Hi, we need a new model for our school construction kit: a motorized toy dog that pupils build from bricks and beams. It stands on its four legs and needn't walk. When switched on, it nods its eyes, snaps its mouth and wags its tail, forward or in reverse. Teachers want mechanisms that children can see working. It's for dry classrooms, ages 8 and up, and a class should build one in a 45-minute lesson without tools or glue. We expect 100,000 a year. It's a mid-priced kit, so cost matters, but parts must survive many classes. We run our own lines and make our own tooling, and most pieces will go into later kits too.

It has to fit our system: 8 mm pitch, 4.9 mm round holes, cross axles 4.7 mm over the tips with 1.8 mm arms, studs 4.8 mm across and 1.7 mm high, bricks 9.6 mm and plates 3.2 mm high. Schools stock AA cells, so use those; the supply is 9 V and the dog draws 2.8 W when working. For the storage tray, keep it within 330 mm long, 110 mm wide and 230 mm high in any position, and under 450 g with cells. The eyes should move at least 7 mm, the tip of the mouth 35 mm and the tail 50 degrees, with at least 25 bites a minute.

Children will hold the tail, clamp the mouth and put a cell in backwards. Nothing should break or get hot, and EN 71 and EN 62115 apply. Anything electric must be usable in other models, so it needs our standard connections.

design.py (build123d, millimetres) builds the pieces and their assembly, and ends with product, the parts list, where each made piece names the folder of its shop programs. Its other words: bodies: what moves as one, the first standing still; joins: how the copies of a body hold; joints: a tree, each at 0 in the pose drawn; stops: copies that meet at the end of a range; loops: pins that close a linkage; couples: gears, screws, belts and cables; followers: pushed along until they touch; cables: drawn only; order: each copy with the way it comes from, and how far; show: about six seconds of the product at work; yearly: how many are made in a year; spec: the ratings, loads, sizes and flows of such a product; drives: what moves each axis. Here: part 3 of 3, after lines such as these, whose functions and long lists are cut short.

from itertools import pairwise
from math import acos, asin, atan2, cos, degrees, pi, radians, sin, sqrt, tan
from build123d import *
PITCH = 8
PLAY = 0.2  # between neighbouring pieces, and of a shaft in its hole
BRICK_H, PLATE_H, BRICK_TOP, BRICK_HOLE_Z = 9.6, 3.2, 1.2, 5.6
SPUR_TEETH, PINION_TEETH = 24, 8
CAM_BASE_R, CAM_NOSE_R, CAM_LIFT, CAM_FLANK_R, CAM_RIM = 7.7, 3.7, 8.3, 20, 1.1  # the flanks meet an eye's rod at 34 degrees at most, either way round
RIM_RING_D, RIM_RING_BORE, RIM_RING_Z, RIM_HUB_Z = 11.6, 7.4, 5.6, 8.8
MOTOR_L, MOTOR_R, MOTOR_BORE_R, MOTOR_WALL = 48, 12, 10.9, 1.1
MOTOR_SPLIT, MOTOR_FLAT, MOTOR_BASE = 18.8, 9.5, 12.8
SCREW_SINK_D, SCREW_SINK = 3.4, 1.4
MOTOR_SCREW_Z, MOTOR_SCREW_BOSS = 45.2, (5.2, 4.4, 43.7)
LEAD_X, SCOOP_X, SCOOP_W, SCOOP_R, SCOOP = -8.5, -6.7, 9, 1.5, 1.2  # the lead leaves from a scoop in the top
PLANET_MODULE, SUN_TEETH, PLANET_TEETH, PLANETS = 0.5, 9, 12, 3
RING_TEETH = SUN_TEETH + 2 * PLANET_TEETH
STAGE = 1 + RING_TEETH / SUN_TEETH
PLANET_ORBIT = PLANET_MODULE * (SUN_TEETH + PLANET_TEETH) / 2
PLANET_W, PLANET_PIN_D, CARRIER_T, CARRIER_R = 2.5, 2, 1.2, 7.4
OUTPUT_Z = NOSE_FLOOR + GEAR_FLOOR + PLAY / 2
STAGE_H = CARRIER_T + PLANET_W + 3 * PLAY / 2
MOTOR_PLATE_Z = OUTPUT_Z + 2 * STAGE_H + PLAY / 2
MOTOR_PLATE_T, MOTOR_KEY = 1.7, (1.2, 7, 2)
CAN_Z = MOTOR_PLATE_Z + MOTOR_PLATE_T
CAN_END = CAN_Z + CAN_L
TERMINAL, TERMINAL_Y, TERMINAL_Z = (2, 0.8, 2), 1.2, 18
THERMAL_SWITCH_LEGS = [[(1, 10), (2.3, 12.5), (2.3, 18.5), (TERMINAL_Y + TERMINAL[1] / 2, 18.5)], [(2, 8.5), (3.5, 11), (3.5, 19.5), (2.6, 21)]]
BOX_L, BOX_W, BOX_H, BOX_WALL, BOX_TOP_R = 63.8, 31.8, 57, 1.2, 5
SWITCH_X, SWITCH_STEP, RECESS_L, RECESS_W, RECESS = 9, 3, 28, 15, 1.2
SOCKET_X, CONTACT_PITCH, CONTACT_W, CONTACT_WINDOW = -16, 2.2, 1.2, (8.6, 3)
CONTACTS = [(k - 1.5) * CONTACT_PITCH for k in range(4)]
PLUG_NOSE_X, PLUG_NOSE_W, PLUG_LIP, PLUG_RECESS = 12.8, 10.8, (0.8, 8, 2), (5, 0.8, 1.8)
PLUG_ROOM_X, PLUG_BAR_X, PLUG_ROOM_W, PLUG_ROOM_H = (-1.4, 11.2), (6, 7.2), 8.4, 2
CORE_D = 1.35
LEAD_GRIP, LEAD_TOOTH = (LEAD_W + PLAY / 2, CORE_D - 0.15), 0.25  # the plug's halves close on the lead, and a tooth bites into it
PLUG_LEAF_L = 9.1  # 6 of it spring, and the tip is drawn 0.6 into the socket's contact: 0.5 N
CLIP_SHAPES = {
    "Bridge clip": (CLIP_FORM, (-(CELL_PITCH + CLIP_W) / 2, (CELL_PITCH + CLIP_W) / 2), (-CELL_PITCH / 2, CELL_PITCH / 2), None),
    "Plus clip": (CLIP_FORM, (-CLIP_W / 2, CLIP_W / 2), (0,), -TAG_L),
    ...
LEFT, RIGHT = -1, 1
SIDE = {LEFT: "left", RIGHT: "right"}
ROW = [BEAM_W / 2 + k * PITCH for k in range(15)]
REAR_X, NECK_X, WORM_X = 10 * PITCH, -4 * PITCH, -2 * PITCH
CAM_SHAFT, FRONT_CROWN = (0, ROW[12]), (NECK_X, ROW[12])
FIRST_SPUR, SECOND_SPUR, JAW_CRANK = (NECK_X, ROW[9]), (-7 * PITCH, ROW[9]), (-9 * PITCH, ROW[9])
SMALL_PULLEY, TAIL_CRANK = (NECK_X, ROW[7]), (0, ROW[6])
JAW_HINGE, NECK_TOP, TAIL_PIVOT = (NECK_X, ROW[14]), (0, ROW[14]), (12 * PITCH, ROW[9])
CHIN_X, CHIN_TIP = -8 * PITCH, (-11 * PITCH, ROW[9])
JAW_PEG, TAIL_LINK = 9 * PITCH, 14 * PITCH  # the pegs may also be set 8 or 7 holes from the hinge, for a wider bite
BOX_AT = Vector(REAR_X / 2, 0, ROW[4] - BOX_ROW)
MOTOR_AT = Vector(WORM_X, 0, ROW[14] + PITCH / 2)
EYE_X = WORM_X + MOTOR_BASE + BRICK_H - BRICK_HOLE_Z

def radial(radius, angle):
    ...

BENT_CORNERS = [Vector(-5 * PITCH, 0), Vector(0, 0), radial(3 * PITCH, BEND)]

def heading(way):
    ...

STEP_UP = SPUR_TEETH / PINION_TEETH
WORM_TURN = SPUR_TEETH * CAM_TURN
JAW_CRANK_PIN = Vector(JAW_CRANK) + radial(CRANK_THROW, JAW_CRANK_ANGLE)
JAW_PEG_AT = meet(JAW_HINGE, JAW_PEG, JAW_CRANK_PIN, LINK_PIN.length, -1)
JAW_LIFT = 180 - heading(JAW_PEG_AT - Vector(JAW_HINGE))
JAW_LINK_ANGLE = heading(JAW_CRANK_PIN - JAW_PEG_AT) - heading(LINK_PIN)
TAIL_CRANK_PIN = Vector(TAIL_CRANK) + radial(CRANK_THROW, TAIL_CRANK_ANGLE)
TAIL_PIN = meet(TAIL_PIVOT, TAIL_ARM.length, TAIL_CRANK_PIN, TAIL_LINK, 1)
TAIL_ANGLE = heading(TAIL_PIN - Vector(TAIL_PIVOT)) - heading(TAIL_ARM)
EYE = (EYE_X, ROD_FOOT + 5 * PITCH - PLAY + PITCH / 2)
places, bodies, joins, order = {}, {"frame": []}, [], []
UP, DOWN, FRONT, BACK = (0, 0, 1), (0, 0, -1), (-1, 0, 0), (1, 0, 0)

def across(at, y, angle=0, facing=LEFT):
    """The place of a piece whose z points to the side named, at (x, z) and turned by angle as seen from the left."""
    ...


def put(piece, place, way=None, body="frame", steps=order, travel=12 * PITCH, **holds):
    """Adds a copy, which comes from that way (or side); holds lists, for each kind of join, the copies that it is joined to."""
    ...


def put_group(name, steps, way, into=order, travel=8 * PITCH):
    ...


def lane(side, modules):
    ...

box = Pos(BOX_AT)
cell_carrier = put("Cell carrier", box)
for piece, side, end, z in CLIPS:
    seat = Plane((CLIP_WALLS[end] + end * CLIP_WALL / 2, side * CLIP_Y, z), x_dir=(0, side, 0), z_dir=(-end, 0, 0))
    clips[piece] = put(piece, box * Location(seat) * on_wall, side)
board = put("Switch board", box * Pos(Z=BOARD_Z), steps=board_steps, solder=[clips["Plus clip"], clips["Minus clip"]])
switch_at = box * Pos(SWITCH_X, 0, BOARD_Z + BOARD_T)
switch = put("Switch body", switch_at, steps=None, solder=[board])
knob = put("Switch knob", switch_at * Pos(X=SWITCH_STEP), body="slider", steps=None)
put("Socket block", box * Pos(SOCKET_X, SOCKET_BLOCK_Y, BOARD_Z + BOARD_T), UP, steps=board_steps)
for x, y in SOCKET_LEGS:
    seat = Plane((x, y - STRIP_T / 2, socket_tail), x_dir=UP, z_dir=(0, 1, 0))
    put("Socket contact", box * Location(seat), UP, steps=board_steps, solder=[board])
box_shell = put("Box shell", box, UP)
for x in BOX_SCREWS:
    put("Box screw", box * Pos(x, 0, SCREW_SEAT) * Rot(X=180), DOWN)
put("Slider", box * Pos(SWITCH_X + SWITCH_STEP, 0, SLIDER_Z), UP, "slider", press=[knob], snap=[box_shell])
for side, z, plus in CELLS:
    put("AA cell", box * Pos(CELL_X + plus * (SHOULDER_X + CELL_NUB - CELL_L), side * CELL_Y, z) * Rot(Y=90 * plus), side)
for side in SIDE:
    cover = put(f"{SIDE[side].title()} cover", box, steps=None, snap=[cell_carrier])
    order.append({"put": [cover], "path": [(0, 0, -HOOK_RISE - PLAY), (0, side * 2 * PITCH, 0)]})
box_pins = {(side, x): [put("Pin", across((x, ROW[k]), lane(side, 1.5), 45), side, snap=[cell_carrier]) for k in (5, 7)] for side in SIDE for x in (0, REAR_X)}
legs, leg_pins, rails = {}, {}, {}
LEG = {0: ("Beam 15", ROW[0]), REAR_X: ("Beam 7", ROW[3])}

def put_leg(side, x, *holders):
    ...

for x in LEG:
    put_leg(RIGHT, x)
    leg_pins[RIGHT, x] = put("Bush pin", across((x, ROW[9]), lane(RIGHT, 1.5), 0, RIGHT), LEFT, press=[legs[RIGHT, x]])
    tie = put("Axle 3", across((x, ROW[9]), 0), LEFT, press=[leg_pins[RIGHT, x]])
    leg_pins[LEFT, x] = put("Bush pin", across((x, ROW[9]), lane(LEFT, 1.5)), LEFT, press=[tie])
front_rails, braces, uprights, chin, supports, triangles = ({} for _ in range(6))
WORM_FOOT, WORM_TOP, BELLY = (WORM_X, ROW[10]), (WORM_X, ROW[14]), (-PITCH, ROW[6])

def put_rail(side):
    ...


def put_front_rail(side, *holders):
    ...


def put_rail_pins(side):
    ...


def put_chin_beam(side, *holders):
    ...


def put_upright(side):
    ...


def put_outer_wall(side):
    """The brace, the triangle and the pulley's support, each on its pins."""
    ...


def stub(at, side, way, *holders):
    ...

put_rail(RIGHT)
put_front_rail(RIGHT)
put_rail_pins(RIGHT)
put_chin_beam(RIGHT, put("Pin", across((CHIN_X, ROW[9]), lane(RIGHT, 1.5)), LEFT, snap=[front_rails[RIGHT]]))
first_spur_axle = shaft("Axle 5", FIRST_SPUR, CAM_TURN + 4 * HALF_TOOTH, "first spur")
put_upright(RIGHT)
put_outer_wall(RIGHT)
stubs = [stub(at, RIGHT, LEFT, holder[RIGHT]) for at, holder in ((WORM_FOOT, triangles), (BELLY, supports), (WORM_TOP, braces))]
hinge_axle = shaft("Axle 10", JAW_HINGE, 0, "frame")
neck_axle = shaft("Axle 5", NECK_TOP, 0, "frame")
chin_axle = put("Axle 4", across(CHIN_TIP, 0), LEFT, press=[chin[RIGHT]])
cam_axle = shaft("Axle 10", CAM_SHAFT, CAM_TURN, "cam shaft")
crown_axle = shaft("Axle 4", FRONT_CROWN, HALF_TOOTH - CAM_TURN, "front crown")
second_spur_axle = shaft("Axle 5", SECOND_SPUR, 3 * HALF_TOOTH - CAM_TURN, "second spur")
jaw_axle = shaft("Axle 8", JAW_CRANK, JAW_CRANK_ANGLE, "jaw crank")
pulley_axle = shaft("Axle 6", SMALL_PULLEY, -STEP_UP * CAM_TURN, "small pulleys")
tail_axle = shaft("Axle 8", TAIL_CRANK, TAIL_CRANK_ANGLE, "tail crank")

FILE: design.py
def on(axle_copy, piece, y=0, way=LEFT, facing=LEFT, turn=0, **holds):
    """Pushes a piece on an axle that lies across the dog, to y: it takes the axle's angle and body."""
    name, number = axle_copy.rsplit("-", 1)
    seat = places[name][int(number) - 1]
    place = seat * Pos(Z=seat.position.Y - y) * Rot(Z=turn) * Rot(X=180 * (facing == RIGHT))
    body = next(body for body, copies in bodies.items() if axle_copy in copies)
    return put(piece, place, way, body, press=[axle_copy, *holds.pop("press", ())], **holds)


def put_inner_layer(side, *holders):
    on(cam_axle, "Bush", lane(side, 1), facing=side)
    on(second_spur_axle, "Bush", lane(side, 1), facing=side)
    return put("Double cross block", Pos(WORM_X, lane(side, 1), ROW[14]), LEFT, press=[neck_axle, *holders])


put_inner_layer(RIGHT, stubs[2])
worm_step, belly_tie = (put("Straight connector", Pos(x, 0, z) * Rot(Z=90), LEFT, press=[holder]) for (x, z), holder in zip((WORM_FOOT, BELLY), stubs))
front_block = put("Long cross block", Pos(NECK_X, 0, ROW[14]), LEFT, press=[hinge_axle])
rear_block = put("Short cross block", Pos(0, 0, ROW[14]) * Rot(Z=180), LEFT, press=[neck_axle])

on(chin_axle, "Bush", facing=RIGHT)
cam_crown, front_crown = on(cam_axle, "Crown gear"), on(crown_axle, "Crown gear")
first_spur, second_spur = on(first_spur_axle, "Spur gear"), on(second_spur_axle, "Spur gear")
jaw_pinion, pulley_pinion = on(jaw_axle, "Pinion"), on(pulley_axle, "Pinion")
worm_at = Pos(WORM_X, 0, ROW[12]) * Rot(Z=WORM_TURN)
worm = put("Worm", worm_at, LEFT, "worm")
thrust_bushes = [put("Half bush", worm_at * Pos(Z=end * 1.25 * PITCH), LEFT, "worm") for end in (-1, 1)]
worm_axle = put("Axle 6", worm_at * Pos(Z=PITCH / 2), UP, "worm", press=thrust_bushes)
left_block = put_inner_layer(LEFT)
put_upright(LEFT)
put_chin_beam(LEFT)
joins.append([chin[LEFT], chin_axle, "press"])
put_outer_wall(LEFT)
put_front_rail(LEFT, put("Pin", across((CHIN_X, ROW[9]), lane(LEFT, 1.5)), LEFT, snap=[chin[LEFT]]))
for at, holders in ((WORM_FOOT, (triangles[LEFT], worm_step)), (BELLY, (supports[LEFT], belly_tie)), (WORM_TOP, (braces[LEFT], left_block))):
    stub(at, LEFT, LEFT, *holders)
for x in LEG:
    put_leg(LEFT, x)
    joins.append([legs[LEFT, x], leg_pins[LEFT, x], "press"])
put_rail(LEFT)
put_rail_pins(LEFT)

# Ankles, shins and feet
for side in SIDE:
    on(chin_axle, "Half bush", lane(side, 1.75), side)
    long_pins = [put("Long pin", across((0, ROW[k]), lane(side, 2.5), 90, side), side, snap=[legs[side, 0]]) for k in (0, 1)]
    put("Beam 3", across((0, ROW[0]), lane(side, 3), 90), side, press=long_pins)
    put("L beam", across((0, ROW[0]), lane(side, 4), 180, RIGHT), side, snap=long_pins)
    knee_pins = [put("Pin", across((REAR_X, ROW[k]), lane(side, 2.5), 45), side, snap=[legs[side, REAR_X]]) for k in (3, 4)]
    shin = put("Beam 5", across((REAR_X, ROW[0]), lane(side, 3), 90), side, snap=knee_pins)
    foot_pins = [put("Pin", across((REAR_X, ROW[k]), lane(side, 3.5), 45), side, snap=[shin]) for k in (0, 1)]
    put("L beam", across((REAR_X, ROW[0]), lane(side, 4), 180, RIGHT), side, snap=foot_pins)

# Gearmotor, built aside and plugged on two pins and the worm's axle
motor, motor_steps, can_steps = Pos(MOTOR_AT), [], []
motor_pins = [put("Pin", motor * Pos(X=x) * Rot(Z=90), UP, snap=[block]) for x, block in ((-PITCH, front_block), (PITCH, rear_block))]
motor_nose = put("Motor nose", motor, steps=motor_steps, snap=motor_pins)
ring_gear = put("Ring gear", motor, UP, steps=motor_steps)
carriers, planets = {}, {}
CARRIER = {1: "sun carrier", 2: "worm"}  # the body that carries each stage's planets
for stage, piece, z, turn in ((2, "Output carrier", OUTPUT_Z, WORM_TURN), (1, "Sun carrier", OUTPUT_Z + STAGE_H, STAGE * WORM_TURN)):
    carriers[stage] = put(piece, motor * Pos(Z=z) * Rot(Z=turn), UP, CARRIER[stage], motor_steps, press=[worm_axle] * (stage == 2))
    for k in range(PLANETS):
        orbit = turn + k * 360 / PLANETS
        seat = motor * Pos(radial(PLANET_ORBIT, orbit)) * Pos(Z=z + CARRIER_T + PLAY / 2)
        spin = orbit + 180 / PLANET_TEETH - turn * RING_TEETH / PLANET_TEETH
        planets[stage, k] = put("Planet", seat * Rot(Z=spin), UP, f"stage {stage} planet {k + 1}", motor_steps), seat.position
put("Motor plate", motor * Pos(Z=MOTOR_PLATE_Z), UP, steps=motor_steps)
can_at = motor * Pos(Z=CAN_Z)
motor_can = put("Motor can", can_at, steps=None)
rotor_at = can_at * Rot(Z=STAGE**2 * WORM_TURN)
motor_rotor = put("Motor rotor", rotor_at, body="rotor", steps=None)
can_steps.append({"put": [motor_can, motor_rotor]})
sun_pinion = put("Sun pinion", rotor_at * Pos(Z=-MOTOR_PLATE_T - PLAY - PLANET_W), DOWN, "rotor", can_steps, press=[motor_rotor])
put("Capacitor", can_at * Pos(LEAD_X, 0, TERMINAL_Z), FRONT, steps=can_steps, solder=[motor_can])
put("Thermal switch", can_at, FRONT, steps=can_steps, solder=[motor_can])
put_group("can motor", can_steps, UP, motor_steps)
put("Lead stop", motor * Pos(Z=CAN_END), UP, steps=motor_steps)
put("Motor shell", motor, UP, steps=motor_steps, snap=[motor_nose])
put("Motor screw", motor * Pos(MOTOR_BASE - SCREW_SINK, 0, MOTOR_SCREW_Z) * Rot(Y=90), BACK, steps=motor_steps)
put_group("gearmotor", motor_steps, UP)

# Eye guide, cams and eyes
for k in (0, 1):
    seat = Plane((MOTOR_BASE + BRICK_H, 0, (k + 0.5) * PITCH), x_dir=(0, 1, 0), z_dir=FRONT)
    put("Holed brick 8", motor * Location(seat), BACK, press=[motor_nose], travel=2 * PITCH)
cams, rods = {}, {}
for side in SIDE:
    cams[side] = [on(cam_axle, "Cam", lane(side, y), side, turn=90) for y in (2.75, 3.25)]
    body, steps = f"{SIDE[side]} eye", []
    brow = put("Axle 3", across(EYE, lane(side, 3)), body=body, steps=steps)
    elbows = [put("Elbow connector", across(EYE, lane(side, y), angle), side, body, steps, press=[brow]) for y, angle in ((2, -90), (3, -90), (4, 180))]
    for elbow, y, modules in zip(elbows, (2, 3), (3, 5)):
        rods[side] = put(f"Axle {modules}", Pos(EYE_X, lane(side, y), EYE[1] - PITCH / 2 - (modules * PITCH - PLAY) / 2), DOWN, body, steps, press=[elbow])
    eye_axis = Pos(EYE_X - 1.5 * PITCH + PLAY / 2, lane(side, 4), EYE[1]) * Rot(Y=90)
    pupil = put("Axle 2", eye_axis, FRONT, body, steps, press=[elbows[2]])
    put("Eye rim", eye_axis * Pos(Z=-RIM_HUB_Z - PITCH), FRONT, body, steps, press=[pupil])
    put_group(body, steps, UP)

# Upper jaw, its cranks and links
jaw = Pos(NECK_X, 0, ROW[14]) * Rot(Y=JAW_LIFT) * Pos(-JAW_PEG, 0, -BRICK_HOLE_Z)  # under the link's peg
jaw_up = Vector(0, 0, 1).rotate(Axis.Y, JAW_LIFT)
jaw_bricks = {}
for side in SIDE:
    on(hinge_axle, "Half bush", lane(side, 2.75), side)
    jaw_bricks[side] = put("Holed brick 12", jaw * Pos(5 * PITCH, lane(side, 3.5)), side, "jaw")
    on(hinge_axle, "Bush", lane(side, 4.5), side, -side)
    for x in (3, 7):
        put("Plate 1x2", jaw * Pos(x * PITCH, lane(side, 3.5), BRICK_H), jaw_up, "jaw", travel=PITCH, press=[jaw_bricks[side]])
under_plate = put("Plate 2x8", jaw * Pos(Z=-PLATE_H) * Rot(Z=90), -jaw_up, "jaw", travel=2 * PITCH, press=jaw_bricks.values())
nostrils = [put("Cross-hole brick", jaw * Pos(-PITCH / 2, lane(side, 1)) * Rot(Z=90), jaw_up, "jaw", press=[under_plate]) for side in SIDE]
put("Plate 2x8", jaw * Pos(Z=BRICK_H) * Rot(Z=90), jaw_up, "jaw", press=[*jaw_bricks.values(), *nostrils])
for side in SIDE:
    body = f"{SIDE[side]} jaw link"
    on(jaw_axle, "Half bush", lane(side, 2.75), side)
    crank = on(jaw_axle, "Crank", lane(side, 4), side, side)
    jaw_peg = put("Axle pin", across(JAW_PEG_AT, lane(side, 4), JAW_LINK_ANGLE, -side), side, body)
    put("Bent beam", across(JAW_PEG_AT, lane(side, 4.5), JAW_LINK_ANGLE) * Pos(-BENT_CORNERS[0]), side, body, press=[jaw_peg], snap=[crank])

# Tail, built aside and hung between the rails
tail, tail_steps = Pos(TAIL_PIVOT[0], 0, TAIL_PIVOT[1]) * Rot(Y=-TAIL_ANGLE), []
tail_up, tail_top = Vector(0, 0, 1).rotate(Axis.Y, -TAIL_ANGLE), Vector(TAIL_PIVOT) + radial(6 * PITCH, 90 + TAIL_ANGLE)
tail_root = put("Straight connector", tail * Rot(Z=90), body="tail", steps=tail_steps)
root_pin = put("Axle pin", tail * Pos(Z=PITCH / 2) * Rot(X=180), tail_up, "tail", tail_steps, snap=[tail_root])
sleeve = put("Axle sleeve", tail * Pos(Z=1.5 * PITCH), tail_up, "tail", tail_steps, press=[root_pin])
tail_rod = put("Axle 10", tail * Pos(Z=6.5 * PITCH), tail_up, "tail", tail_steps, press=[sleeve])
tail_yoke = put("Straight connector", tail * Pos(Z=6 * PITCH) * Rot(Z=90), tail_up, "tail", tail_steps)
put("Round brick", tail * Pos(Z=11.5 * PITCH - PLAY / 2 - BRICK_H), tail_up, "tail", tail_steps, press=[tail_rod])
tail_beams = {}
for side in SIDE:
    yoke_stub = put("Axle 2", across(tail_top, lane(side, 1.5), TAIL_ANGLE), side, "tail", tail_steps, press=[tail_yoke])
    tail_beams[side] = put("Double-bent beam", across(TAIL_PIVOT, lane(side, 2), TAIL_ANGLE), side, "tail", tail_steps, press=[yoke_stub])
put_group("tail", tail_steps, BACK)

# Pulleys, belts, tail cranks and links; the right side repeats the left
belts = {}
for side in SIDE:
    put("Axle 3", across(TAIL_PIVOT, lane(side, 2), TAIL_ANGLE), side, "tail", press=[tail_root])
    link_axle = put("Axle 4", across(TAIL_PIN, lane(side, 3.5), TAIL_ANGLE), side, "tail", press=[tail_beams[side]])
    on(link_axle, "Bush", lane(side, 3), side, -side)
    on(link_axle, "Half bush", lane(side, 3.75), side)
    wheels = [on(pulley_axle, "Half bush", lane(side, 2.75), side), on(tail_axle, "Pulley", lane(side, 2.75), side)]
    belt = put("Belt", across(SMALL_PULLEY, lane(side, 2.75), heading(Vector(TAIL_CRANK) - Vector(SMALL_PULLEY))), steps=None)
    order.append({"put": [belt], "in_place": "wound"})  # the endless belt is stretched over its two pulleys by hand
    belts[belt] = wheels
    crank = on(tail_axle, "Crank", lane(side, 4), side, side)
    put("Beam 15", across(TAIL_CRANK_PIN, lane(side, 4.5), heading(TAIL_PIN - TAIL_CRANK_PIN)), side, f"{SIDE[side]} tail link", snap=[crank])
    on(link_axle, "Half bush", lane(side, 5.25), side)

# Plug, with its lead toward the left. The cores are soldered to the contacts in a jig, before these are pressed into the base
plug, plug_steps = box * Pos(SOCKET_X, 0, BOX_H) * Rot(Z=-90), []
plug_base = put("Plug base", plug, steps=plug_steps, press=[box_shell])
for y in CONTACTS:
    put("Plug contact", plug * Pos(PLUG_LEAF_L, y, PLATE_H) * Rot(Z=180), UP, steps=plug_steps, press=[plug_base])
put("Plug cap", plug * Pos(Z=PLATE_H), UP, steps=plug_steps, weld=[plug_base])
put_group("plug", plug_steps, UP, travel=PITCH / 2)


# ---------------------------------------------------------------- leads

# The loop of the flat lead, from the plug to the motor: its middle, its way, and the heading of its width
LEAD_LOOP = [
    ((24, -18.5, 84), (0, -1, 0.1), 0),
    ((24, -25.5, 91), (0, -0.25, 1), 0),
    ((24, -30.7, 126), (0, -0.08, 1), 0),
    ((23.5, -30.8, 151), (-0.1, 0.03, 1), 15),
    ((17.9, -29, 172.5), (-0.35, 0.2, 1), 35),
    ((10.4, -23, 188), (-0.7, 0.5, 1), 50),
    ((-1.5, -15, 198.6), (-1, 0.65, 0.6), 56),
    ((-12.5, -8, 201.8), (-1, 0.65, -0.15), 58),
    ((-20.8, -2.4, 194.7), (-0.55, 0.35, -1), 68),
    ((-24.2, -0.3, 181.6), (-0.1, 0.05, -1), 84),
]


def lead_core(k):
    """Core k of four: the outer two carry the box's 9 V and end blind under the stop; of the inner two, one feeds a brush and one the thermal switch."""
    offset = (k - 1.5) * CORE_D
    lie = BOX_AT + (SOCKET_X, 0, BOX_H + PLATE_H + LEAD_GRIP[1] / 2)
    top = MOTOR_AT + (LEAD_X, offset, MOTOR_L)
    in_plug = [(CONTACTS[k], PLUG_BAR_X[1] + CORE_D / 2), (offset, PLUG_ROOM_X[1]), (offset, PLUG_NOSE_X + 1)]
    points = [(lie + (x, -reach, 0), (0, -1, 0)) for x, reach in in_plug]
    points += [(Vector(at) + radial(offset, across_way), way) for at, way, across_way in LEAD_LOOP]
    points += [(top + (0, 0, 2), DOWN), (MOTOR_AT + (LEAD_X, offset, CAN_END), DOWN)]
    ends = {1: (-TERMINAL_Y, TERMINAL_Z + TERMINAL[2]), 2: THERMAL_SWITCH_LEGS[1][-1]}
    if k in ends:
        points.append((can_at.position + (LEAD_X, *ends[k]), DOWN))
    return {"d": CORE_D, "finish": "black plastic", "through": [["frame", tuple(at), way] for at, way in points]}


cables = [lead_core(k) for k in range(4)]

# ---------------------------------------------------------------- pieces, joints and ratings

WHITE, BLUE, RED, YELLOW, ORANGE = "white plastic", "#0a72c8 plastic", "#d0141c plastic", "#f2dc28 plastic", "#f07f1e plastic"
GREY, DARK, BLACK, TAN = "#b0b3b7 plastic", "#585b5f plastic", "black plastic", "#e2d6a2 plastic"
ACETAL = "acetal (POM)"
MADE = {
    ("ABS", WHITE): ["Beam 3", "Beam 5", "Beam 7", "Beam 9", "Beam 15", "Cross-hole brick", "Round brick"],
    ("ABS", BLUE): ["L beam", "Bent beam", "Double-bent beam", "Holed brick 8", "Holed brick 12", "Plate 1x2", "Plate 2x8"],
    ("ABS", RED): ["Straight connector", "Elbow connector", "Short cross block", "Long cross block", "Double cross block"],
    ("ABS", GREY): ["Axle sleeve", "Eye rim", "Pulley", "Motor shell", "Box shell"],
    ("ABS", DARK): ["Triangle", "Cam", "Motor nose", "Motor plate", "Cell carrier", "Left cover", "Right cover", "Socket block", "Plug base", "Plug cap"],
    ("ABS", ORANGE): ["Slider"],
    (ACETAL, RED): ["Axle 2"],
    (ACETAL, GREY): ["Axle 3", "Axle 5", "Crown gear"],
    (ACETAL, BLACK): ["Axle 4", "Axle 6", "Axle 8", "Axle 10"],
    (ACETAL, DARK): ["Spur gear"],
    (ACETAL, WHITE): ["Planet"],
    ("PA6", WHITE): ["Ring gear", "Output carrier", "Sun carrier", "Sun pinion"],
    ("PA6", BLACK): ["Pin"],
    ("PA6", BLUE): ["Long pin"],
    ("PA6", RED): ["Bush pin"],
    ("PA6", TAN): ["Axle pin"],
    ("PA6", DARK): ["Short pin", "Pinion"],
    ("PA6", GREY): ["Bush", "Crank", "Worm"],
    ("PA6", YELLOW): ["Half bush"],
    ("PVC", BLACK): ["Lead stop"],
    ("stainless spring steel 301", "nickel"): [*CLIP_SHAPES, "Socket contact", "Plug contact"],
    ("FR4", "green plastic"): ["Switch board"],
}
CAN_MOTOR = "brushed DC can motor, size 130, shaft ordered 4.4 long with a flat, 9 V 3 W, 8800 rpm"
SLIDE_SWITCH = "slide switch, two poles, on-off-on with detents, 1 A"


def slug(name):
    return name.lower().replace(" ", "_").replace("-", "_")


pieces = {name: {"folder": slug(name), "material": material, "finish": finish} for (material, finish), names in MADE.items() for name in names}
for name in (*CLIP_SHAPES, "Plug contact"):
    pieces[name]["flexible"] = True
pieces |= {
    "Belt": {"bought": "round silicone belt, 33 outside x 1.6", "material": "silicone", "finish": YELLOW, "grams": 0.3},
    "Motor can": {"bought": CAN_MOTOR, "material": "steel", "finish": "zinc steel", "grams": 16},
    "Motor rotor": {"bought": CAN_MOTOR, "material": "steel", "finish": "steel", "grams": 0.7},
    "Capacitor": {"bought": "ceramic disc suppression capacitor 100 nF 50 V", "finish": ORANGE, "grams": 0.1},
    "Thermal switch": {"bought": "bimetal thermal switch, leaded, in a sleeve 8 x 5 x 2, opens at 72 +-5 C and resets by itself, 12 V 1 A dc", "finish": YELLOW, "grams": 0.2},
    "Switch body": {"bought": SLIDE_SWITCH, "finish": "zinc steel", "grams": 1},
    "Switch knob": {"bought": SLIDE_SWITCH, "finish": BLACK, "grams": 0.1},
    "AA cell": {"bought": "CELL AA", "grams": 23},
    "Motor screw": {"bought": "TAPPING 1.7x5"},
    "Box screw": {"bought": "TAPPING 2.2x9.5"},
}


def hinge(name, at, on="frame", y=0):
    """A hinge across the dog; it turns anticlockwise as seen from the left."""
    x, z = tuple(at)[:2]
    return {"name": name, "type": "hinge", "on": on, "moves": name, "at": (x, y, z), "axis": (0, -1, 0)}


def spindle(name, at, on="frame"):
    return {"name": name, "type": "hinge", "on": on, "moves": name, "at": tuple(at), "axis": UP}


def slide(name, at, axis, travel, **more):
    return {"name": name, "type": "slide", "on": "frame", "moves": name, "at": tuple(at), "axis": axis, "range": [-travel, 0], **more}


def mesh(follows, drive, ratio, *between, **more):
    return {"follows": follows, "drive": drive, "ratio": ratio, "between": between, **more}


def loop(link, body, at, y):
    return {"between": [link, body], "at": (at.X, y, at.Y), "axis": (0, -1, 0)}


if __name__ == "__main__":
    part = {name: globals()["make_" + slug(name)]() for name in places}
    assembly = Compound(children=[
        *[place * part["Cell carrier"] for place in places["Cell carrier"]],  # Cell carrier
        *[place * part["Link clip"] for place in places["Link clip"]],  # Link clip
        *[place * part["End clip"] for place in places["End clip"]],  # End clip
        *[place * part["Plus clip"] for place in places["Plus clip"]],  # Plus clip
        *[place * part["Minus clip"] for place in places["Minus clip"]],  # Minus clip
        *[place * part["Bridge clip"] for place in places["Bridge clip"]],  # Bridge clip
        *[place * part["Switch board"] for place in places["Switch board"]],  # Switch board
        *[place * part["Switch body"] for place in places["Switch body"]],  # Switch body
        *[place * part["Switch knob"] for place in places["Switch knob"]],  # Switch knob
        *[place * part["Socket block"] for place in places["Socket block"]],  # Socket block
        *[place * part["Socket contact"] for place in places["Socket contact"]],  # Socket contact
        *[place * part["Box shell"] for place in places["Box shell"]],  # Box shell
        *[place * part["Box screw"] for place in places["Box screw"]],  # Box screw
        *[place * part["Slider"] for place in places["Slider"]],  # Slider
        *[place * part["AA cell"] for place in places["AA cell"]],  # AA cell
        *[place * part["Left cover"] for place in places["Left cover"]],  # Left cover
        *[place * part["Right cover"] for place in places["Right cover"]],  # Right cover
        *[place * part["Pin"] for place in places["Pin"]],  # Pin
        *[place * part["Beam 15"] for place in places["Beam 15"]],  # Beam 15
        *[place * part["Bush pin"] for place in places["Bush pin"]],  # Bush pin
        *[place * part["Axle 3"] for place in places["Axle 3"]],  # Axle 3
        *[place * part["Beam 7"] for place in places["Beam 7"]],  # Beam 7
        *[place * part["Beam 9"] for place in places["Beam 9"]],  # Beam 9
        *[place * part["L beam"] for place in places["L beam"]],  # L beam
        *[place * part["Axle 5"] for place in places["Axle 5"]],  # Axle 5
        *[place * part["Axle pin"] for place in places["Axle pin"]],  # Axle pin
        *[place * part["Bent beam"] for place in places["Bent beam"]],  # Bent beam
        *[place * part["Short pin"] for place in places["Short pin"]],  # Short pin
        *[place * part["Triangle"] for place in places["Triangle"]],  # Triangle
        *[place * part["Axle 2"] for place in places["Axle 2"]],  # Axle 2
        *[place * part["Axle 10"] for place in places["Axle 10"]],  # Axle 10
        *[place * part["Axle 4"] for place in places["Axle 4"]],  # Axle 4
        *[place * part["Axle 8"] for place in places["Axle 8"]],  # Axle 8
        *[place * part["Axle 6"] for place in places["Axle 6"]],  # Axle 6
        *[place * part["Bush"] for place in places["Bush"]],  # Bush
        *[place * part["Double cross block"] for place in places["Double cross block"]],  # Double cross block
        *[place * part["Straight connector"] for place in places["Straight connector"]],  # Straight connector
        *[place * part["Long cross block"] for place in places["Long cross block"]],  # Long cross block
        *[place * part["Short cross block"] for place in places["Short cross block"]],  # Short cross block
        *[place * part["Crown gear"] for place in places["Crown gear"]],  # Crown gear
        *[place * part["Spur gear"] for place in places["Spur gear"]],  # Spur gear
        *[place * part["Pinion"] for place in places["Pinion"]],  # Pinion
        *[place * part["Worm"] for place in places["Worm"]],  # Worm
        *[place * part["Half bush"] for place in places["Half bush"]],  # Half bush
        *[place * part["Long pin"] for place in places["Long pin"]],  # Long pin
        *[place * part["Beam 3"] for place in places["Beam 3"]],  # Beam 3
        *[place * part["Beam 5"] for place in places["Beam 5"]],  # Beam 5
        *[place * part["Motor nose"] for place in places["Motor nose"]],  # Motor nose
        *[place * part["Ring gear"] for place in places["Ring gear"]],  # Ring gear
        *[place * part["Output carrier"] for place in places["Output carrier"]],  # Output carrier
        *[place * part["Planet"] for place in places["Planet"]],  # Planet
        *[place * part["Sun carrier"] for place in places["Sun carrier"]],  # Sun carrier
        *[place * part["Motor plate"] for place in places["Motor plate"]],  # Motor plate
        *[place * part["Motor can"] for place in places["Motor can"]],  # Motor can
        *[place * part["Motor rotor"] for place in places["Motor rotor"]],  # Motor rotor
        *[place * part["Sun pinion"] for place in places["Sun pinion"]],  # Sun pinion
        *[place * part["Capacitor"] for place in places["Capacitor"]],  # Capacitor
        *[place * part["Thermal switch"] for place in places["Thermal switch"]],  # Thermal switch
        *[place * part["Lead stop"] for place in places["Lead stop"]],  # Lead stop
        *[place * part["Motor shell"] for place in places["Motor shell"]],  # Motor shell
        *[place * part["Motor screw"] for place in places["Motor screw"]],  # Motor screw
        *[place * part["Holed brick 8"] for place in places["Holed brick 8"]],  # Holed brick 8
        *[place * part["Cam"] for place in places["Cam"]],  # Cam
        *[place * part["Elbow connector"] for place in places["Elbow connector"]],  # Elbow connector
        *[place * part["Eye rim"] for place in places["Eye rim"]],  # Eye rim
        *[place * part["Holed brick 12"] for place in places["Holed brick 12"]],  # Holed brick 12
        *[place * part["Plate 1x2"] for place in places["Plate 1x2"]],  # Plate 1x2
        *[place * part["Plate 2x8"] for place in places["Plate 2x8"]],  # Plate 2x8
        *[place * part["Cross-hole brick"] for place in places["Cross-hole brick"]],  # Cross-hole brick
        *[place * part["Crank"] for place in places["Crank"]],  # Crank
        *[place * part["Axle sleeve"] for place in places["Axle sleeve"]],  # Axle sleeve
        *[place * part["Round brick"] for place in places["Round brick"]],  # Round brick
        *[place * part["Double-bent beam"] for place in places["Double-bent beam"]],  # Double-bent beam
        *[place * part["Pulley"] for place in places["Pulley"]],  # Pulley
        *[place * part["Belt"] for place in places["Belt"]],  # Belt
        *[place * part["Plug base"] for place in places["Plug base"]],  # Plug base
        *[place * part["Plug contact"] for place in places["Plug contact"]],  # Plug contact
        *[place * part["Plug cap"] for place in places["Plug cap"]],  # Plug cap
    ])

product = {
    "name": "Motorized brick dog, toy construction kit model",
    "yearly": 100000,
    "pieces": pieces,
    "bodies": bodies,
    "joins": joins,
    "joints": [
        spindle("worm", worm_at.position),
        spindle("sun carrier", MOTOR_AT + (0, 0, OUTPUT_Z + STAGE_H)),
        spindle("rotor", can_at.position),
        *(spindle(f"stage {stage} planet {k + 1}", at, CARRIER[stage]) for (stage, k), (_, at) in planets.items()),
        hinge("cam shaft", CAM_SHAFT),
        hinge("front crown", FRONT_CROWN),
        hinge("first spur", FIRST_SPUR),
        hinge("second spur", SECOND_SPUR),
        hinge("jaw crank", JAW_CRANK),
        hinge("jaw", JAW_HINGE),
        hinge("small pulleys", SMALL_PULLEY),
        hinge("tail crank", TAIL_CRANK),
        hinge("tail", TAIL_PIVOT),
        *(hinge(f"{SIDE[side]} jaw link", JAW_CRANK_PIN, "jaw crank", lane(side, 4.5)) for side in SIDE),
        *(hinge(f"{SIDE[side]} tail link", TAIL_CRANK_PIN, "tail crank", lane(side, 4.5)) for side in SIDE),
        *(slide(f"{SIDE[side]} eye", (EYE_X, lane(side, 3), MOTOR_AT.Z + PITCH), UP, CAM_LIFT) for side in SIDE),
        slide("slider", switch_at.position, BACK, 2 * SWITCH_STEP, holds_by=[switch, knob]),
    ],
    "stops": [{"joint": "slider", "at": at, "between": [knob, switch]} for at in (-2 * SWITCH_STEP, 0)],
    "loops": [
        *(loop(f"{SIDE[side]} jaw link", "jaw", JAW_PEG_AT, lane(side, 3.5)) for side in SIDE),
        *(loop(f"{SIDE[side]} tail link", "tail", TAIL_PIN, lane(side, 4.5)) for side in SIDE),
    ],
    "couples": [
        *(
            mesh(f"stage {stage} planet {k + 1}", CARRIER[stage], -RING_TEETH / PLANET_TEETH, planet, ring_gear, planet=True)
            for (stage, k), (planet, _) in planets.items()
        ),
        mesh("sun carrier", "worm", STAGE, carriers[1], planets[2, 0][0], planet=True),
        mesh("rotor", "sun carrier", STAGE, sun_pinion, planets[1, 0][0], planet=True),
        mesh("cam shaft", "worm", 1 / SPUR_TEETH, cam_crown, worm),
        mesh("front crown", "worm", -1 / SPUR_TEETH, front_crown, worm),
        mesh("first spur", "front crown", -1, first_spur, front_crown),
        mesh("second spur", "first spur", -1, second_spur, first_spur),
        mesh("jaw crank", "second spur", -STEP_UP, jaw_pinion, second_spur),
        mesh("small pulleys", "first spur", -STEP_UP, pulley_pinion, first_spur),
        *({"follows": "tail crank", "drive": "small pulleys", "between": wheels[::-1], "belt": belt} for belt, wheels in belts.items()),
    ],
    "followers": [{"joint": f"{SIDE[side]} eye", "between": [rods[side], cams[side][0]], "toward": -1} for side in SIDE],
    "drives": [{"joint": "worm", "by": [motor_can, motor_rotor], "rated": 0.036, "peak": 0.11, "speed": 275 * 6}],
    # One rail: 9 V from six AA cells in series, 0.31 A at rated load. The plus and minus clips feed the board, whose resettable fuse
    # (holds 0.75 A) guards against a shorted socket. The slide switch reverses the motor or cuts both its poles and the socket's 9 V,
    # and is the only stop. Socket and plug pass the switched supply to the lead's inner cores, and these through the thermal switch to the can.
    # With 2 ohm in cells, fuse and contacts, a stall draws 0.72 A on fresh cells and 0.48 A on 7.2 V with a warm winding:
    # the thermal switch, which the can heats, opens at 72 C on either, before the ABS softens.
    "cables": cables,
    "order": order,
    "show": [{"move": {"worm": 360 * SPUR_TEETH}, "seconds": 5.3, "steady": True}, {"move": {"slider": -SWITCH_STEP}, "seconds": 0.7}],
    "spec": {"grams": 385, "volts": 9, "watts": 2.8},  # the mass is an estimate, with six alkaline cells
}
